**Kick-off: autonomous floor scrubber dryer**

Supermarkets, stations and hospitals can no longer find enough night cleaners. They want a machine that washes and dries hard floors in one pass by itself, and that a cleaner can also drive by hand. We plan 1,500 a year.

What it has to do:
- Clean at least 2,000 m² an hour (working width times speed), and also pick up the dust along the skirting on its right.
- Pass doors with 1.05 m of clear width, turn round in a 2 m aisle and climb 5% ramps.
- Stay under 1.35 m high, so that a driver sees over it, and under 260 kg empty. It carries 60 kg of liquid.
- Run on 24 V with a rated input of 1,600 W, and work for 4 hours on a charge.
- Survive its users: 1,000 N from a foot on the front, and 400 N of push or pull where it is held for driving.
- Let the cleaner remove everything that collects dirt without a tool.

It works among the public, on wet floors with detergent. It must notice people on all sides and stairs ahead, and stop in time. It will be assessed to IEC 63327.

It must fit our existing dock, which it meets with its front. Heights are from the floor, and left is the machine's own left:
- three flat charging contacts, 60 mm apart, centred, at 780 mm
- a fresh-water nozzle at 578 mm, 103 mm left of centre
- a basin for waste water, which has to fall from 430 mm, 103 mm left of centre.

The works cost should stay under €13,000, and all tooling together under €500,000. Processes and suppliers are open.

**Design reasoning**

**What the door and the aisle allow**

2,000 m²/h at 1 m/s needs 0.56 m of working width. I take 550 mm and 1.2 m/s, which gives 0.55 × 1.2 × 3,600 = 2,376 m²/h. A 700 mm head could go slower, but width is scarce. The side brush reaches 540 mm right of centre and the swung suction bar 415 mm left, 955 mm in all. Another 150 mm would not pass the door.

For steering I compare a steered front wheel with two driven wheels and a castor. The wheelbase is 595 mm. At 60° of lock the steered machine turns about a point 343 mm beside its centre line, and in a left turn the side brush's tip sweeps a 2.2 m circle. With two driven wheels it turns about the middle of the axle. The tip is then 886 mm out and the circle is 1.77 m. The axle stands behind the scrubbing head, at 765 mm from the bumper's face.

Loaded, the machine weighs 228 + 60 = 288 kg. A 5% ramp takes 141 N, rolling about 57 N, and I allow 100 N for brushes and blades. That is 298 × 0.125 / 2 = 18.6 N m a wheel. The 280 W gearmotors, 32:1, give 22 N m rated and 60 peak. Stopping from 1.2 m/s in 0.45 m means 1.6 m/s², or 29 N m a wheel. Each wheel overhangs its motor's flange by 37 mm to its middle and carries roughly 1 kN, which the supplier must confirm.

**Four hours without a tonne of battery**

I estimate a mean draw of 1,000 W. Lead-acid, discharged by 80%, would need 5 kWh, about 140 kg at 35 Wh/kg. Two lithium iron phosphate packs of 24 V, 90 Ah weigh 45 kg and hold 4,320 Wh. Lead would take the machine past 320 kg, so it is out. The packs stand low on the deck, with the tanks on a shelf above them. Rated input is 1,600 / 24 = 67 A, behind a 100 A fuse.

**A head that picks up grit**

Nobody sweeps ahead of a robot. Discs would push grit about, so I use two counter-rotating rollers, 100 mm across, which throw it into a tray behind them. One 600 W motor drives both. A 1:1 gear pair reverses the rear one, and belts from 21 to 56 teeth bring 3,200 rpm down to 1,200. At the motor's 1.45 N m each roller gets 1.45 × 2.67 / 2 = 1.9 N m. A second motor would need another heavy controller channel.

The drive sits at the right end, on a milled aluminium plate with sealed 6002 bearings. The left end is a plate with two idler stubs, held by four pins and a sprung plunger. The cleaner lowers the head, pulls the plunger, and draws out plate, tray and rollers to the left under the bumper.

The head hangs on two parallel forks with 90 mm links. If the actuator pressed it down, brush pressure would change with every dip and with bristle wear. So the actuator's pin runs in a slot with 40 mm of travel, and the head rests on the floor by its own weight, about 22 kg. Lifting that takes 220 N of the actuator's 1,000 N.

The rollers end 100 mm inside the right flank. A side brush, 420 mm across, sweeps the dust at the skirting into their path. It slides on a hexagonal shaft, 12 mm down and 4 mm up, to follow the floor. A star knob under its hub keeps it on the shaft, and the cleaner undoes it by hand.

**Drying in a turn**

A straight bar fixed to the frame meets the water aslant in curves and lets it run toward one end. The suction bar is an arc, 749 mm wide over its blades, and its yoke swings 15° each way. It has the same lift and slot as the head, and two wheels carry it once the blades are bent 5 mm. The bar is an extruded aluminium channel, rolled to the arc. Two knobs release it, and thumb screws hold the blades.

A 630 W turbine can pull 18 kPa in the waste tank when the hose is blocked. A flat polyethylene wall, 480 × 457 × 6 mm, would bow by some 50 mm on the plate formula, even with clamped edges, so the walls get upright ribs 18 mm deep. The floor is tied to the shelf by eight screws in closed inserts.

**Skins and frame for the money**

Eight large hollow pieces are needed: two sides, door, hood, console, rear cover and two tanks. Eight injection moulds within €500,000 would leave €62,000 for each and nothing for the rest, which is too little at this size. I rotomould them in polyethylene, 4 mm for covers and 6 mm for tanks. That asks for generous radii, and for metal inserts where screws bite. Pieces with fine seats for sensors and lights, such as the PC-ABS front panel, are injection moulded, and so are a few small ones.

The chassis is S235 sheet, mostly 2 to 5 mm, laser cut, bent, welded and powder coated. It needs no dies. The head's own sheet parts are stainless.

The plastic step can't carry a foot, so a 2 mm steel channel lies 1 mm under it on two cheeks, 400 mm apart. In the middle, 1,000 N gives 100 N m. With a section modulus of about 690 mm³ at the flange tips that is 145 MPa, against 235 MPa yield.

The handle doesn't load the console either. Its four posts pass through 28 mm holes with 4 mm of air all round, and are bolted to the steel rear frame.

**Seeing and stopping**

One safety scanner looks out of a 50 mm slot at the left front corner, and a second covers the rear right corner. The suction bar's lift hides a wedge from the rear one, so two safety sonars watch it. A third scanner, 919 mm up and tilted 32° down, meets the floor 919 / tan 32° = 1,470 mm ahead of itself, 1.4 m ahead of the machine. A tall mast would see more steeply, but breaks the height limit. Six floor sensors guard the edges close by. A two-channel safety controller drops two contactors in series and lets the wheel brakes close.

Hoses and leads to the moving parts run in loops. The brush motor's lead enters the motor from the rear, so that its wide loop takes up the head's drop of up to 60 mm.

**Putting it together**

The chassis gets drives and yoke first, then the head, built on a bench, then bumper and castor. The suction bar, batteries and electronics follow, then the front, the tanks as one group on their shelf, the rear frame and the covers. Pumps, fuse box and control board are reached through windows in the tub once a side is off.

**Check against the memo**

- Output: met, 2,376 against 2,000 m²/h. How clean and dry one pass leaves the floor is to be tested.
- Door and aisle: met, 955 of 1,050 mm with the bar fully swung, and a 1.77 m circle in 2 m.
- Skirting: dust is met, with 165 mm of brush beyond the flank. At least the last 100 mm along the wall is swept, not scrubbed.
- Height and mass: met as drawn, 1,184 of 1,350 mm at the beacon and 228 of 260 kg. Both must be checked again with the taller tanks and the third pack.
- Liquid, 60 kg: missed by about 5 kg. The drives are sized for 60, but the fresh tank holds about 50 l at its float and the detergent can 5. The waste float shuts at about 48 l, so a full load may end slightly early. The fresh tank must hold 5 l more and the waste tank a full load. Its 48 l stand 386 mm deep, so 12 l more take 97 of the 166 mm that the height limit leaves the hood to rise.
- 1,600 W: missed at the motors' ratings; the real draw is to be tested. Brushes and turbine take 1,270 W, pumps, sensors and electronics about 140. At full speed the wheels add 157 × 1.2 = 188 W on the level and 298 × 1.2 = 358 W on a ramp. That makes 1,598 and 1,768 W before losses. The controllers may still draw 90 A together. They must be set to keep the batteries to 67 A, by turning down brushes or turbine on the level and slowing the wheels on a ramp.
- Four hours: missed at the motors' ratings; the mean draw is to be tested. It holds up to 4,320 / 4 = 1,080 W, but brushes and turbine alone take 1,270; at full rated input it is 2.7 hours. A third pack must go in, for 6,480 / 4 = 1,620 W from new packs; the test must show that aged ones last too. A layout must prove that it fits with the 69 mm of height the tanks leave. It brings the machine to 251 kg, and the 9 kg left must do for the taller tanks and covers, to be weighed.
- Ramp: met in torque as drawn, 18.6 of 22 N m. At 260 kg empty it is 20.0, which leaves room for 130 N of drag from brushes and blades instead of the 100 I allow, so that drag must be measured; the tyres' grip on a wet ramp is to be tested.
- Foot: met in the beam and at the castor, to be tested in the beam's cheeks and their screws. With the castor wheel trailing 35 mm, the foot adds 1,000 × 710 / 560 = 1,270 N there, or 129 kg, and the fresh water 35 kg. That alone would pass the rating of a 150 kg castor. By the drawn masses the empty machine's centre lies about 560 mm from the bumper's face, which adds 228 × (765 - 560) / 560 = 83 kg. The third pack, the taller tanks and covers and the last 10 kg of liquid add at most 22.5 + 9 + 10 = 42 kg, even right over the wheel. That makes 129 + 35 + 83 + 42 = 289 kg, so I take a castor for 350 kg that fits the 147 mm under the bumper plate. It would still do with the machine's centre 140 mm farther forward.
- Handle: 400 N in the middle of the 440 mm grip gives the tube 44 N m and 76 MPa, against about 205 MPa yield, met. The posts, their bolts and the rear frame are to be tested.
- Dock: met, all three interfaces lie at the given places.
- People, stairs and IEC 63327: to be tested, with the 0.45 m stop on a wet floor. It asks 288 × 1.6 = 461 N of the tyres, more than the ramp; if they slip, the speed must come down.
- Cleaning without tools: met for rollers, tray, side brush, splash strips, suction bar, blades, tank lid, float cage and strainer bowl. Plain screws would ask for a key at two of them, so a star knob holds the side brush and two thumb screws the right splash strip. The belt cover behind that strip keeps its upper screw and its bed of silicone. The spacers inside it are bedded in silicone at both ends too, or they could drop into the belts when the thumb screws are out. The brush's knob is only hand-tight, and drag on it turns it loose, so knob and shaft must get a left-hand thread; that it stays tight at work is to be tested.
- Works cost and tooling: not costed; both must be worked out for 1,500 a year before tools are ordered. Rotomoulded covers, sheet steel without dies and a single brush motor serve it.

One trade-off remains in service: the batteries come out only after the sides, the rear frame with its console, and the tank shelf.

The model that follows has neither the larger tanks, with the covers raised over them, nor the third pack, nor the side brush's left-hand thread, nor the 67 A limit yet; all of them must be in before release.

design.py (build123d, millimetres) builds the pieces and their assembly, and ends with product, the parts list, where each made piece names the folder of its shop programs. Part 1 of 6:

FILE: design.py
"""Autonomous roller scrubber dryer. x: to the robot's left, y: rearward from the bumper's face, z: up from the floor.

Covers and frame plates are drawn about the machine's datum; pieces that are used in several places about their own.
"""
import math
from functools import cache

from build123d import *


ADD, CUT, KEEP = Mode.ADD, Mode.SUBTRACT, Mode.INTERSECT
X, Y, Z = Vector(1, 0, 0), Vector(0, 1, 0), Vector(0, 0, 1)
FAR = 1300

# ---------------------------------------------------------------- sizes: covers
HALF_WIDTH = 375
ROTO_WALL, TANK_WALL, SHELL_WALL, SEAM, POWDER_R = 4, 6, 3, 2.5, 1.8
FLANK_X, FLANK_Z, FLANK_LEAN = 320, 340, 0.027
CORNER_R, CORNER_END_Y = 640, 310  # the flank curves in toward the front
SIDE_IN_X, WELL_X, WELL_Z = 246, 266, 275
SIDE_PEGS, SIDE_EARS, SIDE_TAB = [(180, 560), (180, 820)], [(270, 480), (270, 670)], (266, 283)
PEG_DIMPLE, RIVET_HEAD, SLIP = 3.8, 1, 0.5  # SLIP: the play a side where bent and coated sheets slide into each other
FRAME_SCREW_Y, FRAME_SCREW_Z = (175, 854), (330, 470)
SIDE_REAR_Y, WAIST_X, SKIRT_X, SKIRT_Z = 882, 260, 371, 200
STEP_Y, STEP_Z, RISER_Y, RISER_Z, CHIN_Z, STEP_HALF = -3, 281, 114, 334, 431, SIDE_IN_X - SEAM
FACE_Y, FACE_HALF, FACE_SPREAD, CHIN_SPREAD = -24, 188, 0.2, 0.39
CHEEK_Z, CHEEK_LEAN = 716, 0.25
ARCH = [(157, 150), (157, 267, 10), (222, 298, 20), (503, 319, 10), (566, 245, 10), (566, 150)]
DOOR = [(208, 1100), (213, 616, 24), (413, 614, 22), (416, 470, 20), (790, 508, 20), (806, 569, 30), (806, 845, 100), (725, 1100)]
DOOR_GAP, DOOR_IN_X, DOOR_LIP_Z = 2.2, 272, 900
LATCH_Y, LATCH_Z, LATCH_H, STRIKE = 284, 789, 62, (286, 209)
HOOD_CROWN_R, HOOD_REAR_Y, PLINTH_Z = 2000, 770, 1091
HOOD_PROFILE = [(-30, 960), (240, 1103, 300), (520, 1122, 2500), (860, 1106), (860, 800), (-30, 800)]
CREASE_Z, CREASE_RISE = 1017, 0.018  # the hood's widest line, at y = 100
CONSOLE_TOP_Z, CONSOLE_REAR_Y, SCREEN_SLOPE = 1092, 1000, ((826, 1092), (1000, 912))
HINGE_X, HINGE_Z, HINGE_AXIS = 165, 1080, (778, 1091)
HINGE_HOLES = {"hood": (-26, -62), "console": (28, 48)}  # two rows in each leaf, from the axis
FLOOR_Y, DOCK_Y, DOCK_Z = 24, 10, 776
DOCK_MOUTH = [(0, 730), (108, 730), (131, 770), (131, 786), (105, 814), (0, 814)]
PORT, PORT_D = (103, 578), 76
UPRIGHT_EYE_Z, LEVEL_EYE_Z, DISC_Z = 628, 501, 548
LOW_SONAR, SHOULDER_SONAR = (128, 364), (247, 60, 807)
LOW_LIGHT, HIGH_LIGHT, BROW_ANGLE = (145, 3, 253), (140, 61, 907), 17
LENS, LENS_WALL, LENS_SEAT = [(0, -10), (40, -10, 2), (50, 10, 2), (0, 10)], 1.8, 1
CHEEK_EYE, CHEEK_EYE_Y = (326, 914), 882
BEACON_Y, STOP_Y = 283, 180
PILOT_HOLE, PEG_HOLE, PEG_AT = 22.3, 3.2, 17  # the mounting hole of pilot devices, and that of a peg which keeps them from turning
CARRIER_Y = 130
FACE_RIM = [(-100, 300), (127, 300), (127, 440), (50, 500), (50, 835), (158, 915), (158, 1100), (-100, 1100)]
LIP_Z, POD, RIDGE_Z, RIDGE_SLOPE = 402, (103, 62, 430), 888, 0.62
HIGH_SCANNER, HIGH_TILT, HIGH_BRACKET_Z = (0, 50, 919), 32, 952  # it looks down along the ridge, at the floor 1.4 m ahead
AERIALS, AERIAL_Y = (-216, -104, 9, 58), 748

# ---------------------------------------------------------------- sizes: chassis and running gear
BUMPER_T, BUMPER_TOP, BUMPER_LOW, BUMPER_END, BUMPER_CORNER = 3, 150, 82, 677, (308, 74)
LOW_SCANNER, KEY_CAP, FLOOR_EYE = (307, 77, 190), (-204, 27), (130, 32)
REAR_SCANNER, GUARD_T, GUARD_Z = (-331, 928, 155), 5, 239  # on the opposite corner, between a floor plate and a roof
GUARD_BOLT = (-353, 657)  # ties that plate to the bumper
BRUSH, BRUSH_R, BRUSH_FLOAT = (-330, 175), 210, (-12, 4)  # the side brush rests on the floor, and sinks on its shaft as it wears
TUB_T, TUB_HALF, TUB_Y, TUB_Z, SHELF_Z = 4, SIDE_IN_X - 3 - SLIP, (137, 876), 280, 523
DECK_Z, FRAME_T, SHELF_T, REAR_Y = TUB_Z + TUB_T, 3, 4, 880
COVER_Y, COVER_BACK, COVER_LEAN, COVER_HALF = REAR_Y + 2 * FRAME_T, (965, 420), 0.1, 287  # the rear cover
NOSE_HALF, CRADLE_HALF, CRADLE_Z = 200, 198, 66
WHEEL_R, WHEEL_X, WHEEL_W, AXLE_Y, MOTOR_OFFSET = 125, 205, 50, 765, (-50, 50)
CASTOR_Y, CASTOR_R, TRAIL = 170, 55, 35
FLAP_X, FLAP_Y, FLAP_LOCK, CATCH_L, STRAINER = 320, 366, (546, 216), 10, (286, 315)
SCREEN_X, STAY_Y = 311, 602
STAY_SCREWS = {"left": (SCREEN_X + 3, STAY_Y + 24, 178), "right": (-352, STAY_Y + 20, BUMPER_TOP - BUMPER_T)}
DOOR_AXIS, DOOR_HINGE_Z, JAMB_Y, KNUCKLE_D = (318, 804.3), (574, 772), 806, 9
LEAF_W, LEAF_H, LEAF_T, MORTISE = 45, 56, 4, 3
LEAF_HOLES, LEAF_BACK = [(25, up) for up in (10, 28, 46)], DOOR_GAP + MORTISE - RIVET_HEAD  # from the axis and the foot; from the seam
EYE_REACH = 50  # of a floor sensor's bracket; one looks down outside each drive wheel, and one behind it
SIDE_EYE, REAR_EYE = (277, STAY_Y + 2 + EYE_REACH, 165), (215, REAR_Y + FRAME_T + EYE_REACH, 375)

# ---------------------------------------------------------------- sizes: lifts, head and squeegee
# Head and squeegee stand raised, each hanging on its actuator's pin at the top of a slot. Lowered, they rest on the floor by their own weight;
# the pin runs on to the slot's middle, so that they ride 20 up and down over ramps and sills, and the head follows its bristles' wear.
LIFT, LIFT_UP, BLADE_BEND, FLOAT = 35, 10, 5, 40
LIFT_DOWN = LIFT + BLADE_BEND + FLOAT / 2
LINK, LINK_GAP, LINK_RISE, ACTUATOR = 90, 50, 13, 188  # the links rise by so many degrees, and slope down by nearly as many at work
HEAD_PIVOT, BLADE_PIVOT = (284, 185), (912, 144)  # of the lower links, on nose and yoke
ROLLER_R, ROLLER_HALF, ROLLER_Y = 50, 275, (415, 525)
ROLLER_Z = ROLLER_R + LIFT
TUNNEL_Y, TUNNEL_Z, TUNNEL_HALF, PLATE_T = (353, 631), 145, 302, 24
GEAR_Y, GEAR_Z, MODULE, GEAR_TEETH = (440, 500), 205, 1.5, 40
PINION_R, PULLEY_R, BELT_X, BELT_W = 21 * 3 / math.tau, 56 * 3 / math.tau, -304, 15  # HTD 3M, 21 and 56 teeth
IDLER_R, IDLER_THROW, IDLERS = 15, 3, [(406, 148), (534, 148)]  # on the slack spans; turning their hubs sets the belt's path from 365 to 367.8
PLATE_X, NOSE_Z = -TUNNEL_HALF + PLATE_T, 80  # the head's right front corner is cut back over the side brush
PLATE = [(356, NOSE_Z), (388, 52, 10), (600, 52, 10), (628, 72), (628, 142), (575, 142, 10), (545, 255, 30), (395, 255, 30), (356, 142)]
STRIP_X, STRIP_Y, STRIP_T, STRIP_SCREW_Z = {1: 357, -1: 326}, {1: (274, 642), -1: (398, 665)}, 3, 97
TAIL_X, TAIL_TOP = 282, 114  # behind the rollers the strips turn in at 45 degrees, and lead the water into the squeegee's path
WEAR = 6  # strips and blades are set lower by so much, and the support wheels higher, as the rubber wears
RETAINER_T, GUIDE_X, GUIDE_Z, GUIDE_D, PLUNGER, PLUNGER_LIFT = 3, (270, 292), 121, 6, (288, 400), 6
SWING_Y, SWING, BAR_R, BAR_Z, BAR_ARC, BLADE_T, BAND_T = 675, 15, (354, 398), (62, 104), 69, 3, 1.5
BAR_MID = sum(BAR_R) / 2
YOKE_Z, YOKE_T, EAR_X, STOP_R, BAR_WALL, BAR_TOP = 52, 8, 88, 160, 5, 8
SUPPORT_R, SUPPORT_AT = 25, (62, 982)  # two wheels carry the squeegee once its blades are bent
TILT_THROW, TILT_BUSH = 1.2, (6, 3)  # eccentric bushes in the upper fork set the squeegee's pitch by 1.4 degrees each way; their journal and hexagon
WALL_ROLLERS, ROLLER_PLATE_T = [(324, 812), (357, 832), (357, 875)], 8

# ---------------------------------------------------------------- sizes: tanks and electrics
FRESH_HALF, WASTE_HALF, TANK_TOP, FRESH_Y, WASTE_Y = 232, 240, 980, (205, 545), (550, 848)
RIB, RIB_X = [(27, -1), (13, 18, 8)], (-156, -52, 52, 156)  # half a rib, as (across, deep); the ribs carry 18 kPa of vacuum
CAN_NOOK, CAN, CAN_AT = (105, 385), (110, 124, 380), (166, 482)
MOUTH, MOUTH_R, SEAL_GAP, LID_T = (-170, 170, 599, 799), 50, 7, 4  # the waste tank's mouth runs close to its ribbed walls
TURBINE_Y, RISER_PIPE_Y, PIPE_D, PIPE_Z = 695, 795, 40, (500, 956)
DRAIN_THREAD, CONNECTOR_THREAD, CONNECTOR_FLANGE, DRAIN_DROP = 40, 50, (30, 4), 28  # the fittings that are screwed into the waste tank's floor
GASKET_T, GASKET_GAP = 2, 1.6  # their flat gaskets are squeezed by 20%
FRESH_OUT, FRESH_IN, OVERFLOW, FILLER = (150, 300), (104, 940), (140, 958), (130, 290)
WASTE_OUT, HAND_DRAIN, RINSE, LEVELS = (0, 597), (-58, RISER_PIPE_Y), (200, 590), [(-150, 460), (200, 808)]
FLOATS = {"fresh": (38, 420), "waste": (65,)}  # under the tank's top: fresh full and low, waste full
TANK_INSERT, TANK_SCREW_HOLE = (16, 12), 11  # the shelf's wide holes take up 1.4% of scatter in the tanks' shrinkage, and the inserts still bear round them
BATTERY, BATTERY_AT = (150, 360, 222), (155, 660)
BOARD, BOARD_T, BOARD_AT, BOARD_HOLES = (150, 100), 1.6, (-100, 460), [(-70, -45), (70, -45), (70, 45), (-70, 45)]
BOARD_PLUGS = {
    **{load: (16 * k - 54, 38) for k, load in enumerate(("rinse valve", "water pump", "dosing pump", "water valve", "drain valve", "lights", "beacon", "fill valve"))},
    "supply": (-50, -38), "bus": (-10, -38), "fresh low": (20, -38), "fresh full": (38, -38), "waste full": (56, -38),
}
# bought units with a foot plate: where it stands, the way it faces, and the plate's length and width
UNITS = {
    "Traction controller": ((-145, 235, DECK_Z), Z, (170, 100)),
    "Cleaning controller": ((-145, 345, DECK_Z), Z, (170, 100)),
    "Contactor": ((-190, 428, DECK_Z), Z, (80, 44)),
    "Second contactor": ((-100, 428, DECK_Z), Z, (80, 44)),
    "Main fuse": ((0, 495, DECK_Z), Z, (90, 30)),
    "Charge fuse": ((0, 545, DECK_Z), Z, (90, 30)),
    "Precharge relay": ((0, 586, DECK_Z), Z, (90, 36)),
    "Fuse box": ((-8, 235, DECK_Z), Z, (86, 44)),
    "Converter": ((10, 310, DECK_Z), Z, (110, 60)),
    "Water pump": ((130, 235, DECK_Z), Z, (170, 76)),
    "Dosing pump": ((180, 400, DECK_Z), Z, (90, 50)),
    "Water valve": ((110, 330, DECK_Z), Z, (70, 36)),
    "Computer": ((-112, CARRIER_Y + FRAME_T, 720), Y, (210, 140)),
    "Safety controller": ((115, CARRIER_Y + FRAME_T, 720), Y, (150, 100)),
    "Inlet valve": ((178, CARRIER_Y + FRAME_T, PORT[1]), Y, (80, 50)),
    "Modem": ((-105, CARRIER_Y, 620), -Y, (120, 70)),
    "Horn": ((-120, CARRIER_Y, 548), -Y, (80, 50)),
    "Charge contacts": ((0, CARRIER_Y, DOCK_Z + 24), -Y, (200, 44)),
    "Drain valve": ((POD[0], CARRIER_Y, 480), -Y, (100, 50)),
}


# ---------------------------------------------------------------- features
def figure(outline, grow=0.0, kind=Kind.ARC):
    """A sketch through the corners (u, v) or (u, v, radius), grown all round."""
    turn = sum(a[0] * b[1] - b[0] * a[1] for a, b in zip(outline, [*outline[1:], outline[0]]))
    with BuildSketch() as sketch:
        Polygon(*[p[:2] for p in outline[:: 1 if turn > 0 else -1]], align=None)
        for u, v, radius in (p for p in outline if len(p) > 2 and p[2] > 0):
            fillet(sketch.vertices().sort_by_distance((u, v, 0))[0], radius)
        if grow:
            offset(amount=grow, kind=kind)
    return sketch.sketch


def slot(u, v, length, width, angle=0):
    with BuildSketch() as sketch:
        with Locations((u, v)):
            SlotOverall(length, width, rotation=angle)
    return sketch.sketch


def prism(axis, outline, start, end, mode=ADD, grow=0.0, taper=0.0):
    """Extrudes an outline or a sketch along an axis. Its corners are (y, z) for "x", (x, z) for "y", (x, y) for "z"."""
    plane = {"x": Plane.YZ.offset(start), "y": Plane.XZ.offset(-start), "z": Plane.XY.offset(start)}[axis]
    sketch = figure(outline, grow) if isinstance(outline, list) else outline
    way = {"x": X, "y": Y, "z": Z}[axis] * math.copysign(1, end - start)
    return extrude(plane * sketch, abs(end - start), dir=way, taper=taper, mode=mode)


def box(u0, u1, v0, v1, radius=0):
    return [(u0, v0, radius), (u1, v0, radius), (u1, v1, radius), (u0, v1, radius)]


def mirrored(half):
    """A symmetric outline from its half at u > 0."""
    return half + [(-p[0], *p[1:]) for p in half[::-1] if p[0]]


def block(x0, x1, y0, y1, z0, z1, mode=ADD):
    with Locations(((x0 + x1) / 2, (y0 + y1) / 2, (z0 + z1) / 2)):
        Box(abs(x1 - x0), abs(y1 - y0), abs(z1 - z0), mode=mode)


def seat(point, way):
    """A place at the point, with its z along the way."""
    return Location(Plane(origin=point, z_dir=way))


def rods(points, way, d, length, mode=ADD, d_end=None):
    """Cylinders or cones that start at the points and run along the way."""
    with Locations(*[seat(p, way) for p in points]):
        if d_end is None:
            Cylinder(d / 2, length, align=(Align.CENTER, Align.CENTER, Align.MIN), mode=mode)
        else:
            Cone(d / 2, d_end / 2, length, align=(Align.CENTER, Align.CENTER, Align.MIN), mode=mode)


def turned(profile, mode=ADD, at=Location(), arc=360):
    """Revolves the (radius, z) profile about the z of a place."""
    body = revolve(Plane.XZ * figure(profile), Axis.Z, arc, mode=Mode.PRIVATE)
    add(at * body, mode=mode)


def shaft(profile, bore=0):
    """A turned body from its outer profile."""
    turned([(bore / 2, profile[0][1]), *profile, (bore / 2, profile[-1][1])])


def facet(a, b, c, inside):
    """The plane through three points, its normal pointing away from the point inside."""
    a, b, c = map(Vector, (a, b, c))
    normal = (b - a).cross(c - a).normalized()
    return Plane(origin=a, z_dir=normal if normal.dot(a - Vector(inside)) > 0 else -normal)


def flat(point, normal):
    return Plane(origin=point, z_dir=normal)


def faceted(facets, inset=0.0, radius=0.0, blank=None):
    """The body behind all facets, its edges rounded; with an inset, the room inside a wall so thick (negative: grown)."""
    depth = max(radius, inset)
    with BuildPart() as body:
        add(blank(depth)) if blank else Box(4 * FAR, 4 * FAR, 4 * FAR)
        for plane in facets:
            split(bisect_by=plane.offset(-depth), keep=Keep.BOTTOM)
    return body.part.solid().offset_3d([], depth - inset) if depth > inset else body.part.solid()


def bent(axis, line, start, end, t, radius=None, mode=ADD):
    """A length of bent sheet. The line runs along one face; the metal lies on its left."""
    radius, near, far = radius or t, [], []
    ways = [(Vector(b) - Vector(a)).normalized() for a, b in zip(line, line[1:])]
    for point, before, after in zip(line, [ways[0], *ways], [*ways, ways[-1]]):
        turn = before.cross(after).Z
        across = Z.cross(before + after) * (t / (1 + before.dot(after)))
        inner, outer = (radius, radius + t) if abs(turn) > 1e-6 else (0, 0)
        near.append((*point, outer if turn > 0 else inner))
        far.append((point[0] + across.X, point[1] + across.Y, inner if turn > 0 else outer))
    return prism(axis, near + far[::-1], start, end, mode)


def hollow(form, wall=ROTO_WALL):
    add(form(0))
    add(form(wall), mode=CUT)


def eased(room, radius):
    """The room inside a rotationally moulded piece: powder gathers in its sharp corners, as deep as a fillet of this radius."""
    faces_at, strips = {}, []
    for face in room.faces():
        for edge in face.edges():
            faces_at.setdefault(edge, []).append(face)
    for edge, faces in faces_at.items():
        if len(faces) < 2 or edge.length < 4:
            continue
        count = 1 if edge.geom_type == GeomType.LINE else math.ceil(edge.length / 8)
        for start, middle, end in ([edge @ ((k + part) / count) for part in (0, 0.5, 1)] for k in range(count)):
            first, second = (face.normal_at(middle) for face in faces)
            turn = min(first.get_angle(second), 140)
            if turn > 63 and not room.is_inside(middle + (first - second).normalized() * 0.3):
                along, out = (end - start).normalized(), first + second
                depth = radius / math.cos(math.radians(turn / 2)) - radius
                strip = Box((end - start).length + 0.2, 4 * radius, 2 * depth, mode=Mode.PRIVATE)
                strips.append(Plane(middle, along, out - along * out.dot(along)) * strip)
    return room.cut(*strips).solids().sort_by(SortBy.VOLUME)[-1]


def both(*points):
    """The points and their mirror images on the right."""
    return [(s * p[0], *p[1:]) for s in (1, -1) for p in points]


def polar(centre, radius, angle):
    return centre[0] + radius * math.cos(math.radians(angle)), centre[1] + radius * math.sin(math.radians(angle))


# ---------------------------------------------------------------- outer forms; w is the depth under the skin
def flank_blank(w):
    foot_z = SKIRT_Z
    foot_x = FLANK_X + (FLANK_Z - foot_z) * FLANK_LEAN
    with BuildPart() as flank:
        with BuildSketch(Plane.XY.offset(foot_z)):
            with Locations((foot_x - CORNER_R, CORNER_END_Y)):
                Circle(CORNER_R - w)
            with Locations((foot_x - CORNER_R, CORNER_END_Y)):
                Rectangle(2 * (CORNER_R - w), 900, align=(Align.CENTER, Align.MIN))
        extrude(amount=900, dir=(-FLANK_LEAN, 0, 1))
    return flank.part


@cache
def flank_form(w):
    inside = (200, 400, 700)
    return faceted([
        flat((120, 0, 0), -X), flat((0, 0, 270), -Z), flat((0, SIDE_REAR_Y, 0), Y),
        flat((0, SIDE_REAR_Y - 2, CHEEK_Z), (0, 1, CHEEK_LEAN)),
        facet((202, -20, 500), (202, -20, 800), (244, 10, 500), inside),  # front edge
        facet((192, -17, 850), (244, 221, 962), (303, 212, 925), inside),  # brow slope
        facet((303, 277, 948), (301, 763, 979), (255, 277, 980), inside),  # shoulder
        flat((192, -16, 0), (-0.15, -1, 0)), flat((0, 277, 975), (0, -0.06, 1)), facet((192, -17, 842), (244, 221, 954), (212, -21, 842), inside),  # lands along the inner edge
    ], w, 18, flank_blank)


def skirt_form(w):
    inside = (300, 400, 240)
    return faceted([
        flat((120, 0, 0), -X), flat((SKIRT_X, 0, 0), X), flat((0, 0, SKIRT_Z), -Z), flat((0, STEP_Y, 0), -Y),
        facet((305, STEP_Y, 200), (305, STEP_Y, 300), (SKIRT_X, 74, 200), inside),  # corner
        facet((0, STEP_Y, STEP_Z), (300, STEP_Y, STEP_Z), (0, RISER_Y, RISER_Z), inside),  # step
        facet((305, STEP_Y, STEP_Z - 1), (SKIRT_X, 74, 291), (262, RISER_Y, RISER_Z - 1), inside),
        facet((SKIRT_X, 74, 291), (SKIRT_X, 922, 376), (318, 283, 346), inside),  # long bevel
        flat((0, 922, 0), Y),
    ], w, 7)


def face_blank(w, base, draft=0.0):
    """Trims a form to the front panel's width: it spreads toward the rear, and faster under the chin."""
    with BuildPart() as blank:
        add(base)
        for s in (1, -1):
            split(bisect_by=flat((s * (FACE_HALF + 6), FACE_Y, 0), (s, -CHIN_SPREAD, 0)).offset(-w), keep=Keep.BOTTOM)
            split(bisect_by=flat((s * (SIDE_IN_X - SEAM), 100, 0), (s, -draft, 0)).offset(-w), keep=Keep.BOTTOM)
            add(faceted([flat((s * FACE_HALF, FACE_Y, 0), (-s, FACE_SPREAD, 0)), flat((s * FACE_HALF, FACE_Y, 512), (-s * 0.8, 0.1, -1))], -w), mode=CUT)
    return blank.part


def dimples(points, way, radius, depth, w):
    """Shallow conical seats in a moulded wall."""
    floor = radius + 0.2 * w
    for point in points:
        turned([(0, -depth - w), (floor, -depth - w), (floor + 2.5 * (depth + 0.5), 0.5 - w), (0, 0.5 - w)], CUT, seat(point, way))


@cache
def side_form(w):
    """The left side body, before the door's opening."""
    with BuildPart() as side:
        add(flank_form(w))
        prism("x", [(-90, 540), (-24, 540), (-19, 482, 40), (RISER_Y, CHIN_Z, 8), (RISER_Y, 240), (-90, 240)], 100, 400, CUT, grow=w)  # under the chin
        waist = facet((WAIST_X, RISER_Y, 300), (WAIST_X, RISER_Y, 400), (321, 296, 300), (400, 0, 300))
        add(faceted([waist, facet((243, 12, 499), (266, RISER_Y, 437), (305, 205, 463), (400, 0, 300))], -w), mode=CUT)
        add(skirt_form(w))
        add(faceted([flat((SIDE_IN_X + 20, 0, 0), -X), flat((314, SIDE_REAR_Y, 0), (1, 0.1, 0)), flat((0, SIDE_REAR_Y - 20, 0), -Y),
                     flat((0, SIDE_REAR_Y, 475), (0, 1, 0.55)), flat((0, 916, 0), Y), flat((0, 0, 390), -Z)], w, 7))  # the rear edge flares into the skirt
        prism("x", [(866, 150), (870, 268, 30), (934, 380), (1000, 380), (1000, 150)], 100, 400, CUT, grow=w)  # over the squeegee
        inside = (SKIRT_X, 500, 220)
        with BuildPart(mode=CUT):  # the arch; its ceiling falls a little toward the inside
            prism("x", ARCH, 100, 400, grow=w)
            front, rear = (Vector(SKIRT_X, *corner[:2]) for corner in ARCH[2:4])
            add(faceted([facet(front, rear, front - (30, 0, 12), (0, 0, FAR)), facet(front - 12 * Z, rear - 12 * Z, front - (30, 0, 12), (0, 0, FAR))], w), mode=CUT)
        add(faceted([flat((0, 452, 315), (0, -0.35, 1)), facet((SKIRT_X, 450, 315.2), (SKIRT_X, 535, 320.6), (300, 535, 310), inside), facet((SKIRT_X, 600, 200), (SKIRT_X, 600, 245), (330, 566, 200), inside),
                     facet((SKIRT_X, 600, 245), (SKIRT_X, 535, 321), (330, 566, 245), inside)], -w), mode=CUT)  # the arch flares at its rear
        add(side_room(w), mode=CUT)
        turned([(0, -w), (14 + w, -w, w + 1), (17 + w, 40), (0, 40)], CUT, seat(SHOULDER_SONAR, X))
        heads = [(y, z) for y in FRAME_SCREW_Y for z in FRAME_SCREW_Z]
        dimples([(SIDE_IN_X, y, z) for y, z in heads + SIDE_PEGS], -X, 6, PEG_DIMPLE, w)  # room for screw heads and the pegs' sockets
    return side.part


@cache
def side_room(w):
    """All that lies inboard of the side body."""
    with BuildPart() as room:
        add(face_blank(-SEAM - w, Box(FAR, 2 * FAR, 2 * FAR, mode=Mode.PRIVATE)))
        add(faceted([flat((SIDE_IN_X, 0, 0), X), flat((0, CARRIER_Y - 1, 0), -Y), flat((SIDE_IN_X, CARRIER_Y, 850), (0.6, -0.35, 1)), flat((SIDE_IN_X - 2, CARRIER_Y, 0), (1, -1, 0))], -w))
        add(faceted([flat((SIDE_IN_X, 0, 0), X), flat((0, 0, CHIN_Z + 8), Z)], -w))
        add(faceted([flat((WELL_X, 0, 0), X), flat((0, 300, 0), -Y), flat((0, 0, WELL_Z), Z)], -w, 8))
        add(faceted([flat((COVER_HALF + SEAM, 0, 0), X), flat((0, SIDE_REAR_Y, 0), -Y)], -w, 4))  # beside the rear cover
    return room.part


def mortises(w):
    """The hinges' leaves are let into door and jamb."""
    for z in DOOR_HINGE_Z:
        prism("x", box(JAMB_Y - DOOR_GAP - MORTISE, JAMB_Y + DOOR_GAP + MORTISE, z - 2, z + LEAF_H + 2, 1), 200, 400, CUT, grow=w)


@cache
def side_left_form(w):
    with BuildPart() as side:
        add(side_form(w))
        prism("x", DOOR, 200, 400, CUT, grow=DOOR_GAP + w)
        mortises(w)
        strike = [flat((*STRIKE, 0), (-7, -12, 0)), flat((0, STRIKE[1] + 15, 0), Y), flat((FLANK_X, 0, 0), X), *[flat((0, 0, LATCH_Z + s * 13), s * Z) for s in (1, -1)]]
        add(faceted(strike, -w, 1), mode=CUT)  # the latch's bolt lands on this ramp
    return side.part


@cache
def side_right_form(w):
    return mirror(side_form(w), Plane.YZ, mode=Mode.PRIVATE)


def door_room(w):
    with BuildPart() as room:
        prism("y", [(0, 0), (DOOR_IN_X, 0), (DOOR_IN_X, DOOR_LIP_Z - 25), (SIDE_IN_X + 2, DOOR_LIP_Z), (SIDE_IN_X + 2, FAR), (0, FAR)], 0, FAR, grow=w)
    return room.part


@cache
def door_form(w):
    with BuildPart() as door:
        add(flank_form(w))
        prism("x", DOOR, 200, 400, KEEP, grow=-DOOR_GAP - w)
        add(door_room(w), mode=CUT)
        mortises(w)
        prism("x", box(150, LATCH_Y, LATCH_Z - LATCH_H / 2, LATCH_Z + LATCH_H / 2, 8), 200, 400, CUT, grow=w)
    return door.part


def crease(x, y, drop=0):
    return (x, y, CREASE_Z + CREASE_RISE * (y - 100) - drop)


def hood_blank(w):
    centre = Vector(crease(0, 79)) + Vector(0, 0.8, -0.6) * HOOD_CROWN_R
    axis = Axis(centre, (0, 0.6, 0.8))
    with BuildPart() as crown:
        revolve((Plane.YZ * figure(HOOD_PROFILE, -w)).rotate(axis, -20), axis, 40)
    return crown.part


def aerial_places():
    """The aerials stand square on the hood's crown."""
    hits = [hood_crown(0).find_intersection_points(Axis((x, AERIAL_Y, FAR), -Z))[0] for x in AERIALS]
    return [seat(point, normal) for point, normal in hits]


def hood_corners(s):
    return crease(s * 215, 99), crease(s * 314, 303), crease(s * 316, HOOD_REAR_Y)


@cache
def hood_belly(w):
    """All that lies above the hood's underside."""
    inside, rim = (0, 450, 1040), [flat((0, 200, 993), (0, 0.045, -1))]
    for s in (1, -1):
        nose, corner, tail = hood_corners(s)
        rim += [facet(nose, corner, crease(s * 208, 127, 26), inside), facet(corner, tail, crease(s * 294, 325, 22), inside),
                facet(crease(s * 20, 82), crease(s * 200, 98), crease(s * 200, 122, 26), inside),
                facet(corner, tail, Vector(tail) + Z, inside).offset(-3.5)]  # a land blunts the crease
    return faceted(rim, w)


def hinge_well(s, w):  # runs on from the hood into the console
    return faceted([flat((0, 0, HINGE_Z - RIVET_HEAD), -Z), flat((0, HOOD_REAR_Y - 70, 0), -Y), *[flat((s * HINGE_X + side * 35, 0, 0), side * X) for side in (1, -1)]], -w, 5)


@cache
def hood_crown(w):
    """All that lies under the hood's top."""
    inside, upper = (0, 450, 1040), [flat((0, 0, 900), -Z), flat(crease(0, HOOD_REAR_Y), (0, 1, 0.02))]
    for s in (1, -1):
        nose, corner, tail = hood_corners(s)
        upper += [facet(nose, corner, (s * 229, 238, 1087), inside), facet(corner, tail, (s * 232, 520, 1111), inside)]
    with BuildPart() as crown:
        add(faceted(upper, w, 14, hood_blank))
        add(faceted([facet((61, 79, 1019), (-61, 79, 1019), (0, 131, PLINTH_Z), inside), flat((0, 0, PLINTH_Z), Z), flat((0, 0, 950), -Z), flat((0, 260, 0), Y),
                     *[flat((s * 58, 131, PLINTH_Z), (s, -0.22, 0.5)) for s in (1, -1)]], w, 6))  # plinth
        add(faceted([flat((0, 0, PLINTH_Z), -Z), flat((0, 328, PLINTH_Z), (0, 1, -0.5)), *[flat((s * 60, 200, PLINTH_Z), (s, 0, -0.6)) for s in (1, -1)]], -w), mode=CUT)  # beacon well
        for s in (1, -1):
            add(hinge_well(s, w), mode=CUT)
            add(badge_recess(upper[3 if s > 0 else 5], box(-111, 111, -42, 42, 5), (s * 277, 487, 1063), w), mode=CUT)
        add(badge_recess(facet((61, 79, 1019), (-61, 79, 1019), (0, 131, PLINTH_Z), inside), box(-27, 27, -24, 24, 3), (0, 105, 1055), w), mode=CUT)
    return crown.part


def badge_recess(face, outline, middle, w):
    """The shallow field that a label lies in."""
    origin = Vector(middle) - face.z_dir * (Vector(middle) - face.origin).dot(face.z_dir)
    field = Plane(origin=origin, x_dir=Z.cross(face.z_dir), z_dir=face.z_dir).offset(-2 - w)
    return extrude(field * figure(outline, 0.25 * w), 2.5, taper=-60, mode=Mode.PRIVATE)


@cache
def hood_form(w):
    return hood_crown(w) & hood_belly(w)


def cheek_corners(s):
    return (s * 312, 885, CHEEK_Z), (s * 360, 921, 803), (s * 367, 910, 890), (s * 350, 872, 971)


@cache
def console_back(w):
    """All that lies ahead of the console's rear faces."""
    inside, (top, foot) = (0, 920, 900), SCREEN_SLOPE
    facets = [flat((0, CONSOLE_REAR_Y, 0), Y), facet((0, *top), (9, *top), (0, *foot), inside), facet((0, 915, CHEEK_Z), (9, 915, CHEEK_Z), (0, CONSOLE_REAR_Y, 880), inside)]
    for s in (1, -1):
        a, b, c, d = cheek_corners(s)
        facets += [facet(p, q, Vector(q) + (-s * 65, 100, 0), inside) for p, q in ((a, b), (b, c), (c, d))]
    return faceted(facets, w)


@cache
def console_front(w):
    """All that lies behind the console's front faces."""
    inside = (0, 920, 900)
    facets = [flat((0, SIDE_REAR_Y + 1, CHEEK_Z), (0, -1, -CHEEK_LEAN)), flat((0, 0, CONSOLE_TOP_Z), Z), flat((0, 0, CHEEK_Z), -Z)]
    for s in (1, -1):
        a, b, c, d = cheek_corners(s)
        facets += [facet(a, b, (s * 305, 821, 977), inside), facet((s * 250, 788, CONSOLE_TOP_Z), (s * 301, 800, 1031), d, inside)]
    with BuildPart() as console:
        add(faceted(facets, w, 7))
        add(faceted([flat((0, REAR_Y + FRAME_T + RIVET_HEAD, 0), Y), flat((0, 0, TANK_TOP + 20), Z), *[flat((s * (SIDE_IN_X + 1), 0, 0), s * X) for s in (1, -1)]], -w, 5), mode=CUT)  # room for the frame
        for s in (1, -1):
            add(hinge_well(s, w), mode=CUT)
            with BuildPart(mode=CUT):
                pocket = prism("y", slot(s * CHEEK_EYE[0], CHEEK_EYE[1], 92 + 2 * w, 22 + 2 * w, 90), 800, CHEEK_EYE_Y + w)
                fillet(pocket.edges().group_by(Axis.Y)[-1], w + 1)
    return console.part


@cache
def console_form(w):
    return console_front(w) & console_back(w)


@cache
def face_form(w):
    """The front panel as a solid, running on behind its rim."""
    inside, back = (0, 200, 700), flat((0, 300, 0), Y)
    along = Vector(math.cos(math.radians(BROW_ANGLE)), math.sin(math.radians(BROW_ANGLE)), 0)
    with BuildPart() as base:
        prism("x", [(300, 363), (FACE_Y, 481, 28), (FACE_Y, 848, 50), (300, 1025)], -300, 300, grow=-w)
        add(faceted([back, flat((0, FACE_Y + 0.4, 0), -Y), flat((0, 0, 829), -Z), flat((0, 0, RIDGE_Z), (0, -RIDGE_SLOPE, 1)),
                     *[flat((s * 58, FACE_Y, 850), (s, -0.28, 0.1)) for s in (1, -1)]], w, 14))  # middle ridge
        for s in (1, -1):
            outward = Vector(s * along.Y, -along.X, 0)
            add(faceted([back, flat((0, 0, 820), -Z), flat((0, 0, RIDGE_Z - 3), (0, -RIDGE_SLOPE, 1)), flat((s * 40, 0, 0), -s * X),
                         flat((s * HIGH_LIGHT[0], *HIGH_LIGHT[1:]), outward), flat((s * 199, 79, 0), (s, -0.3, 0))], w, 4))  # light's wing
            add(faceted([back, flat((0, 0, 880), -Z), flat((s * 130, 100, 974), (-s * 0.08, -0.1, 1)), flat((s * 122, 99, 950), outward + Z * 0.25),
                         flat((s * 118, 99, 950), (-s, -0.5, 0.5)), flat((s * 207, 124, 0), (s, -0.45, 0))], w, 4))  # horn
    with BuildPart() as face:
        add(face_blank(w, base.part, 0.015))
        with BuildPart(mode=CUT):  # the docking recess, on two levels
            prism("x", [(-60, 462), (FLOOR_Y, 480, 3), (FLOOR_Y, 684, 3), (-5, 699, 5), (-5, 779, 3), (FACE_Y - 1, 822, 3), (-60, 826)], -300, 300, grow=w)
            prism("z", mirrored([(172 + 36 * 0.6, -60), (143, FLOOR_Y + 1)]), 400, 900, KEEP, grow=w)
        prism("y", figure(mirrored(DOCK_MOUTH), w), FACE_Y - 4, DOCK_Y + w, CUT, taper=6)
    return face.part


@cache
def step_form(w):
    with BuildPart() as step:
        prism("x", [(STEP_Y, 100), (STEP_Y, STEP_Z, 5), (RISER_Y, RISER_Z, 4), (RISER_Y, 500), (300, 500), (300, 100)], -300, 300, grow=-w)
        recess = mirrored([(0, 248), (88, 248), (97, 233), (194, 233), (213, 269), (0, 269)])
        prism("y", figure(recess, w * 1.3, Kind.INTERSECTION), STEP_Y - 0.5, LOW_LIGHT[1] + w, CUT, taper=30)
        rods([(s * LOW_SONAR[0], RISER_Y - 1, LOW_SONAR[1]) for s in (1, -1)], Y, 39 + 1.4 * w, 6 + w, CUT, 25 + 0.7 * w)
    return step.part


def tank_form(w, half, span):
    sides = [flat((s * half, 0, 0), s * X) for s in (1, -1)]
    return faceted([*sides, flat((0, span[0], 0), -Y), flat((0, span[1], 0), Y), flat((0, 0, SHELF_Z), -Z), flat((0, 0, TANK_TOP), Z)], w, 20)


def ribs(w, places):
    """Upright grooves in a tank's walls; a place is (x, y, the turn from +y to the way in)."""
    with BuildSketch(Plane.XY.offset(SHELF_Z - 1)) as grooves:
        with Locations(*[Location((x, y, 0), turn) for x, y, turn in places]):
            add(figure(mirrored(RIB), w))
    extrude(grooves.sketch, TANK_TOP - SHELF_Z + 2, mode=CUT)


def pockets(w, name):
    """Blind pockets in a tank's floor: the inserts stand in the mould, and the wall closes over them, a little thinner."""
    d, deep = TANK_INSERT
    for point, _ in FIXINGS[name]["seats"]:
        turned([(0, -1), (d / 2 + w, -1), (d / 2 + w, deep + 0.92 * w, 1.1 * w), (0, deep + 0.92 * w)], CUT, Location((point.X, point.Y, SHELF_Z)))


@cache
def fresh_form(w):
    with BuildPart() as tank:
        add(tank_form(w, FRESH_HALF, FRESH_Y))
        add(faceted([flat((CAN_NOOK[0], 0, 0), -X), flat((0, CAN_NOOK[1], 0), -Y)], -w, 15), mode=CUT)
        ribs(w, [*[(x, FRESH_Y[0], 0) for x in RIB_X], *[(x, FRESH_Y[1], 180) for x in RIB_X[:-1]], (-FRESH_HALF, sum(FRESH_Y) / 2, -90)])
        pockets(w, "fresh tank")
    return tank.part


@cache
def waste_form(w):
    with BuildPart() as tank:
        add(tank_form(w, WASTE_HALF, WASTE_Y))
        ribs(w, [*[(x, y, turn) for x in RIB_X for y, turn in zip(WASTE_Y, (0, 180))], *[(s * WASTE_HALF, sum(WASTE_Y) / 2, s * 90) for s in (1, -1)]])
        pockets(w, "waste tank")
    return tank.part


def cover_corner(s):
    return flat((s * COVER_HALF, COVER_Y + 9, 0), (s, 0.75, 0))


@cache
def rear_back(w):
    """All that lies ahead of the rear cover's outer faces."""
    facets = [flat((0, *COVER_BACK), (0, 1, COVER_LEAN)), flat((0, 0, 420), (0, 0.25, -1)).offset(0.25 * 883 / math.hypot(1, 0.25)), flat((0, REAR_Y, CHEEK_Z - 4), (0, 0.1, 1))]
    return faceted(facets + [cover_corner(s) for s in (1, -1)] + [flat((s * COVER_HALF, COVER_Y, 0), (s, 0.05, 0)) for s in (1, -1)], w, 10)


@cache
def rear_form(w):
    with BuildPart() as cover:
        add(rear_back(w))
        split(bisect_by=flat((0, COVER_Y + w, 0), Y), keep=Keep.TOP)
        prism("y", mirrored([(118, 380), (92, 520, 25)]), 800, 1000, CUT, grow=w)  # suction and drain hoses pass here
    return cover.part


def visor_form(w):
    inside = (0, 80, 950)
    facets = [facet((47, -4, 936), (-47, -4, 936), (0, 63, 986), inside), flat((0, 0, 986), Z), flat((0, 124, 986), (0, 1, 0.03)), flat((0, 0, 850), -Z)]
    for s in (1, -1):
        facets += [facet((s * 47, -4, 936), (s * 66, 63, 986), (s * 68, 63, 936), inside), flat((s * 67, 63, 986), (s, -0.03, 0.04))]
    return faceted(facets, w, 4)


# ---------------------------------------------------------------- places
def on_bar(radius, angle, z):
    """A point on the squeegee's arc; the angle counts from straight behind toward the left."""
    return (*polar((0, SWING_Y), radius, 90 - angle), z)


def unit_place(name):
    origin, way, _ = UNITS[name]
    return Location(Plane(origin=origin, x_dir=X, z_dir=way))


def unit_feet(name):
    return [(s * (UNITS[name][2][0] / 2 - 7), 0, 3) for s in (1, -1)]


def placed(place, points):
    return [(place * Location(p)).position for p in points]


def slope(start, end, share):
    """A place on one of the console's slanted rear faces, its z pointing out."""
    along = (Vector(0, *end) - Vector(0, *start))
    return Location(Plane(origin=Vector(0, *start) + along * share, x_dir=X, z_dir=X.cross(along) * math.copysign(1, -along.Z)))


SCREEN_PLACE = slope(*SCREEN_SLOPE, 0.56)
FOOT, FOOT_GAP = (40, 120, 4), 2  # the handle's feet stand clear of the console, on posts that pass through it to the rear frame
HANDLE_PLACE = slope((915, CHEEK_Z), (CONSOLE_REAR_Y, 880), 0.25) * Pos(0, 0, FOOT_GAP)
HANDLE_D, HANDLE_HALF, HANDLE_REACH, HANDLE_R = 22, 220, 245, 66
POST_D, POST_WAY, POST_THREAD, POST_TOPS = 20, 28, 22, placed(HANDLE_PLACE, [(0, -20, 0), (0, 20 - FOOT[1], 0)])
KEY_PLACE, DRIVE_WAY = SCREEN_PLACE * Pos(195, 0, 0), HANDLE_PLACE * Pos(HANDLE_HALF - 45, -115, -FOOT_GAP)
KEY_PEGS = both((PEG_AT, 0, 0))
DRIVE_SWITCH = HANDLE_PLACE * Pos(0, -HANDLE_REACH, FOOT[2] + HANDLE_D / 2)
CLIP_PLACE = Location(Plane(origin=(-275, CONSOLE_REAR_Y + RIVET_HEAD, 896), x_dir=X, z_dir=Y))  # it parks the drain hose's mouth above the waste tank's top
SADDLE, SADDLE_FOOT = (HAND_DRAIN[0], REAR_Y, SHELF_Z - DRAIN_DROP), -47  # takes a pull on that hose
REAR_SONAR_Z = 465
REAR_SONARS = [seat(Axis((x, 0, REAR_SONAR_Z), Y).intersect(face), face.z_dir) for x, face in ((150, flat((0, *COVER_BACK), (0, 1, COVER_LEAN))), (262, cover_corner(1)))]

REAR_SONAR_WAY = (120, COVER_Y, 600)
HIGH_PLACE, HIGH_TAIL, HIGH_HOLES = Pos(HIGH_SCANNER) * Rot(HIGH_TILT, 0, 0), (37, 54, 5), both((14, 46))  # its tail lies on the bracket's tongue: from, to, height
TREAD = Pos(0, STEP_Y, STEP_Z) * Rot(math.degrees(math.atan2(RISER_Z - STEP_Z, RISER_Y - STEP_Y)), 0, 0)  # its y runs up the step
BEAM, BEAM_T, BEAM_TOP, BEAM_FLANGE, CHEEK_T = (14, 106), 2, -SHELL_WALL - 1, 25, 3  # the steel under the step
EYE_SCREWS = both((10, 3 - EYE_REACH, 17))
HEAD_PIN, BLADE_PIN = (polar(pivot, LINK, LINK_RISE) for pivot in (HEAD_PIVOT, BLADE_PIVOT))
LUG_H, SUPPORT_Z = HEAD_PIN[1] - TUNNEL_Z - 4, LIFT + BLADE_BEND + SUPPORT_R
SCREEN, SCREEN_HOLES = (290, 180), both((136, -80, 4), (136, 80, 4))
DRIVE_PLACES = [Location(Plane(origin=(s * (CRADLE_HALF - 5), AXLE_Y, WHEEL_R), x_dir=s * Y, z_dir=s * X)) for s in (1, -1)]
DRIVE_HOLES = [polar((0, 0), 38, a) for a in (45, 135, 225, 315)]
SCANNER_HOLES, BRUSH_HOLES = both((18, -12), (18, 12)), both((23, -23), (23, 23))
CASTOR_HOLES = both((56, -28), (56, 28))
MOTOR_HOLES = [polar((GEAR_Y[0], GEAR_Z), 41, a) for a in (90, 180, 270)]
HOUSING_HOLES = [polar((GEAR_Y[1], GEAR_Z), 41, a) for a in (60, -60)]
DOWELS, DOWEL_D, DOWEL_FIT = [(sum(GEAR_Y) / 2, GEAR_Z + s * 41) for s in (1, -1)], 6, 0.02  # tight in the housing, free in the plate
BAND_ANGLES = range(-63, 64, 21)
EYE_PLACES = {"upright": Location(Plane(origin=(0, FLOOR_Y + 9, UPRIGHT_EYE_Z), x_dir=Z, z_dir=Y)), "level": Location(Plane(origin=(0, FLOOR_Y + 9, LEVEL_EYE_Z), x_dir=X, z_dir=Y))}
EYE_LENGTH = {"upright": 92, "level": 124}
PORT_PLACE = Location(Plane(origin=(PORT[0], FLOOR_Y + 9, PORT[1]), x_dir=Z, z_dir=Y))
BOARD_PLACE = Location(Plane(origin=(BOARD_AT[0], CARRIER_Y + 10, BOARD_AT[1]), x_dir=X, z_dir=Y))
TURBINE_HOLES = [polar((0, TURBINE_Y), 84, a) for a in (45, 135, 225, 315)]
TURBINE_Z, EXHAUST, SILENCER_Z, CHARGE_SOCKET = 497, (53, 794, 432), 340, (-125, 345)
# the tab that carries a side lies under the ceiling of its arch
ARCH_WAY = (Vector(0, *ARCH[3][:2]) - Vector(0, *ARCH[2][:2])).normalized()
TAB_SEAT = Vector(SIDE_TAB[0], *ARCH[2][:2]) - 12 * Z + ARCH_WAY * ((SIDE_TAB[1] - ARCH[2][0]) / ARCH_WAY.Y)
TAB_PLACES = [Location(Plane(origin=p, x_dir=X * p[0], z_dir=ARCH_WAY.cross(X))) * Pos(0, 0, RIVET_HEAD) for p in both(tuple(TAB_SEAT))]

# ---------------------------------------------------------------- screws: standard, thread and length
# Screws in metal threads that have no lock nut are set with medium threadlocker. Knobs and thumb screws, and all screws in or through PC-ABS, which it would crack, go in dry.
SCREWS = {
    "Screw M3x6": ("ISO7045", 3, 6), "Screw M4x8": ("ISO7380", 4, 8), "Screw M4x12": ("ISO7380", 4, 12), "Sunk screw M5x16": ("ISO10642", 5, 16), "Screw M5x8": ("ISO7380", 5, 8), "Screw M5x10": ("ISO7380", 5, 10),
    "Screw M5x12": ("ISO7380", 5, 12), "Screw M5x16": ("ISO7380", 5, 16), "Screw M5x35": ("ISO7380", 5, 35), "Long thumb screw": ("thumb", 5, 40), "Screw M5x65": ("ISO4762", 5, 65),
    "Screw M6x12": ("ISO7380", 6, 12), "Screw M6x14": ("ISO7380", 6, 14), "Screw M6x20": ("ISO7380", 6, 20), "Screw M6x30": ("ISO4762", 6, 30), "Screw M6x50": ("ISO4762", 6, 50),
    "Bolt M8x16": ("ISO4017", 8, 16), "Bolt M8x20": ("ISO4017", 8, 20), "Bolt M12x40": ("ISO4017", 12, 40),
    "Plastic screw 3x10": ("TAPPING", 2.9, 9.5), "Plastic screw 5x13": ("TAPPING", 4.8, 13), "Shaft screw": ("ISO7380", 6, 12), "Wheel bolt": ("ISO4017", 8, 16),
    "Knob": ("knob", 8, 16), "Brush knob": ("knob", 6, 12), "Thumb screw": ("thumb", 5, 12), "Ball peg": ("peg", 4, 6),
    "Pivot screw": ("ISO7379", 8, 14), "Roller screw": ("ISO7379", 6, 7.4), "Axle screw": ("ISO7379", 8, 16),
}
CLEARANCE = {2.9: 3.4, 3: 3.4, 4: 4.5, 4.8: 5.5, 5: 5.5, 6: 6.6, 8: 9, 12: 13.5}
WASHERS = {"Washer": (6.4, 12, 1.6), "Pulley washer": (6.4, 18, 3), "Wheel washer": (8.4, 30, 4), "Axle washer": (8.4, 16, 1.6), "Tank washer": (6.6, 22, 2)}
INSERT_L, SUNK_HEAD = 6, (11.2, 3.1)
CLINCH = {5: (6.4, 8.7, 2), 6: (8.7, 11, 4)}  # shank, body and height of a self-clinching nut
RIVET_NUT = {5: (7.5, 13, 16, 12), 6: (9, 16, 20, 15)}  # hole, head, spread legs and set length of a slotted rivet nut, which carries the loads in a cover's wall


def row(screw, way, points, body="frame", insert=None, nut=None, washer=None, blind=False, lock=False):
    """Screws whose heads bear at the points and look along the way; insert, nut: the grip to the thread in a moulding, or to a nut; blind: a tank's closed insert; lock: a lock nut, whatever the size."""
    d = SCREWS[screw][1]
    return dict(screw=screw, body=body, washer=washer, grip=nut or insert, seats=[(Vector(p), Vector(way).normalized()) for p in points],
                insert=None if insert is None else f"{'Blind insert' if blind else 'Rivet nut' if d in RIVET_NUT else 'Insert'} M{d}", nut=nut and f"{'Clinch' if d in CLINCH and not lock else 'Lock'} nut M{d}")


def pair(screw, way, points, body="frame", **more):
    """The same on both sides of the machine."""
    left, right = row(screw, way, points, body, **more), row(screw, (-way.X, way.Y, way.Z), [(-p[0], *p[1:]) for p in points])
    return {**left, "seats": left["seats"] + right["seats"]}


def radial(radius, sign):
    seats = [(Vector(on_bar(radius, a, 80)), (Vector(on_bar(1, a, 0)) - Vector(0, SWING_Y)) * sign) for a in BAND_ANGLES]
    return {**row("Thumb screw", Z, [], "squeegee"), "seats": seats}


def tank_screws(points):
    grip = SHELF_T + WASHERS["Tank washer"][2]
    return row("Screw M6x14", -Z, [(*p, SHELF_Z - grip) for p in points], insert=grip, washer="Tank washer", blind=True)


def pivots(x, y, z):
    return [(x, y, z), (x, y, z + LINK_GAP)]


WALL_IN, WEB_REAR, UNDER_BUMPER, UNDER_SHELF = TUB_HALF - TUB_T, CARRIER_Y + FRAME_T, BUMPER_TOP - BUMPER_T, SHELF_Z - SHELF_T
WASHER_T, RETAINER_X = 5, TUNNEL_HALF + RETAINER_T
END_PLAY = 1  # takes up the scatter of the yoke's plate, its coat and its warp
JOURNAL = YOKE_T + 2 * WASHER_T + END_PLAY  # of a swing pin: the yoke lies between two thrust washers
IDLER_H, IDLER_GRIP, IDLER_THREAD = 18, 14, 18  # of a tensioner's hub, and its thread's depth in the bearing plate
SWING_PINS_Y = (SWING_Y, SWING_Y + STOP_R)  # the yoke turns on the first pin; the second carries it, and ends its swing
FIXINGS = {
    "drive left": row("Bolt M8x16", X, placed(DRIVE_PLACES[0], [(*p, 5) for p in DRIVE_HOLES])),
    "drive right": row("Bolt M8x16", -X, placed(DRIVE_PLACES[1], [(*p, 5) for p in DRIVE_HOLES])),
    "wheel left": row("Wheel bolt", X, [(WHEEL_X + 45, AXLE_Y, WHEEL_R)], "left wheel", washer="Wheel washer"),
    "wheel right": row("Wheel bolt", -X, [(-WHEEL_X - 45, AXLE_Y, WHEEL_R)], "right wheel", washer="Wheel washer"),
    "bumper": row("Bolt M8x20", -Z, both((160, 95, UNDER_BUMPER), (160, 250, UNDER_BUMPER)), nut=7),
    "left stay": row("Screw M6x12", X, [STAY_SCREWS["left"]], nut=7),
    "right stay": row("Screw M6x12", -Z, [STAY_SCREWS["right"]], nut=7),
    "castor": row("Bolt M8x20", -Z, [(x, CASTOR_Y + y, UNDER_BUMPER - 4) for x, y in CASTOR_HOLES], nut=11),
    "brush motor": row("Screw M5x12", -Z, [(BRUSH[0] + x, BRUSH[1] + y, UNDER_BUMPER) for x, y in BRUSH_HOLES]),
    "side brush": row("Brush knob", -Z, [(*BRUSH, 67)], "side brush", washer="Pulley washer"),
    "low scanner": row("Screw M4x8", Z, [(LOW_SCANNER[0] + x, LOW_SCANNER[1] + y, LOW_SCANNER[2] + 3) for x, y in SCANNER_HOLES]),
    "low bracket": row("Screw M5x10", Z, [(x, 162, BUMPER_TOP + 3) for x in (264, 290)], nut=6),
    "rear scanner": row("Screw M4x12", -Z, [(REAR_SCANNER[0] + x, REAR_SCANNER[1] + y, REAR_SCANNER[2] - GUARD_T) for x, y in SCANNER_HOLES]),
    "rear bracket": row("Screw M6x14", Y, [(x, REAR_Y + FRAME_T + GUARD_T, z) for x, z in ((-225, 304), (-180, 304), (-202, 340))], nut=FRAME_T + GUARD_T),
    "guard arm": row("Bolt M8x20", Z, [(*GUARD_BOLT, REAR_SCANNER[2])], nut=GUARD_T + BUMPER_T),
    **{f"{side} floor eye": row("Screw M5x10", Y, placed(Pos(p), EYE_SCREWS), nut=7) for side, p in zip(("left", "right"), both(SIDE_EYE))},
    "rear floor eyes": row("Screw M5x10", Y, [q for p in both(REAR_EYE) for q in placed(Pos(p), EYE_SCREWS)], nut=3 + FRAME_T),
    "step beam": pair("Screw M6x12", X, [(NOSE_HALF + SLIP + CHEEK_T, y, z) for y, z in ((112, 218), (172, 258))], nut=CHEEK_T + SLIP + 4),
    "silencer": row("Screw M5x10", Y, [(x, REAR_Y + 6, SILENCER_Z + 44) for x in (60, 170)], nut=6),
    "high scanner": row("Screw M4x8", -HIGH_PLACE.z_axis.direction, placed(HIGH_PLACE, [(*p, HIGH_TAIL[2] - 3) for p in HIGH_HOLES])),
    "high bracket": row("Screw M5x10", Y, both((18, WEB_REAR, 934)), nut=6),
    "visor": row("Plastic screw 5x13", -Z, both((24, 109, HIGH_BRACKET_Z))),
    "strainer": row("Screw M5x12", Z, [(STRAINER[0], STRAINER[1] + y, TUB_Z) for y in (-14, 14)]),
    "bumper corner": row("Screw M5x8", (74, -67, 0), [(341.5, 37, z) for z in (95, 115, 134)]),  # they fill the corner's holes
    "head pivots": pair("Pivot screw", -X, pivots(NOSE_HALF - 4, *HEAD_PIN), "head", nut=4),
    "nose pivots": pair("Pivot screw", -X, pivots(NOSE_HALF - 4, *HEAD_PIVOT), nut=4),
    "yoke pivots": pair("Pivot screw", X, pivots(EAR_X, *BLADE_PIVOT), "yoke"),
    "squeegee pivots": pair("Pivot screw", X, [(EAR_X, *BLADE_PIN)], "squeegee", nut=4),
    "squeegee tilt": pair("Screw M6x30", X, [(EAR_X + sum(TILT_BUSH), BLADE_PIN[0], BLADE_PIN[1] + LINK_GAP - TILT_THROW)], "squeegee", nut=sum(TILT_BUSH) + 4, lock=True),
    "support wheels": pair("Axle screw", X, [(*SUPPORT_AT, SUPPORT_Z)], "squeegee", nut=WASHERS["Axle washer"][2] + 4, washer="Axle washer"),
    "swing pins": row("Bolt M12x40", -Z, [(0, y, CRADLE_Z - JOURNAL - 4) for y in SWING_PINS_Y]),
    "motor": row("Screw M6x50", -X, [(-TUNNEL_HALF + 7, *p) for p in MOTOR_HOLES], "head"),
    "gear housing": row("Screw M6x30", -X, [(-TUNNEL_HALF + 7, *p) for p in HOUSING_HOLES], "head"),
    "tensioners": row("Screw M6x30", -X, [(-TUNNEL_HALF - IDLER_GRIP, y, z - IDLER_THROW) for y, z in IDLERS], "head"),
    "plate front": row("Screw M5x12", -Y, [(-290, TUNNEL_Y[0], z) for z in (88, 122)], "head"),
    "plate rear": row("Screw M5x12", Y, [(-290, TUNNEL_Y[1], z) for z in (88, 122)], "head"),
    "stubs": row("Screw M6x12", X, [(RETAINER_X, y, ROLLER_Z) for y in ROLLER_Y], "retainer"),
    "front pulley": row("Shaft screw", -X, [(-317.4, ROLLER_Y[0], ROLLER_Z)], "front roller", washer="Pulley washer"),
    "rear pulley": row("Shaft screw", -X, [(-317.4, ROLLER_Y[1], ROLLER_Z)], "rear roller", washer="Pulley washer"),
    "belt cover": row("Screw M5x35", -X, [(-STRIP_X[-1], 470, 232)], "head"),
    "strip left": row("Screw M5x65", X, [(STRIP_X[1] + 5, y, STRIP_SCREW_Z) for y in (335, 449, 563)], "retainer", nut=STRIP_X[1] + 5 - TUNNEL_HALF),
    "strip right": row("Long thumb screw", -X, [(-STRIP_X[-1] - 5, y, STRIP_SCREW_Z) for y in (470, 600)], "head"),
    "front band": radial(BAR_R[0] - BLADE_T - BAND_T, -1),
    "rear band": radial(BAR_R[1] + BLADE_T + BAND_T, 1),
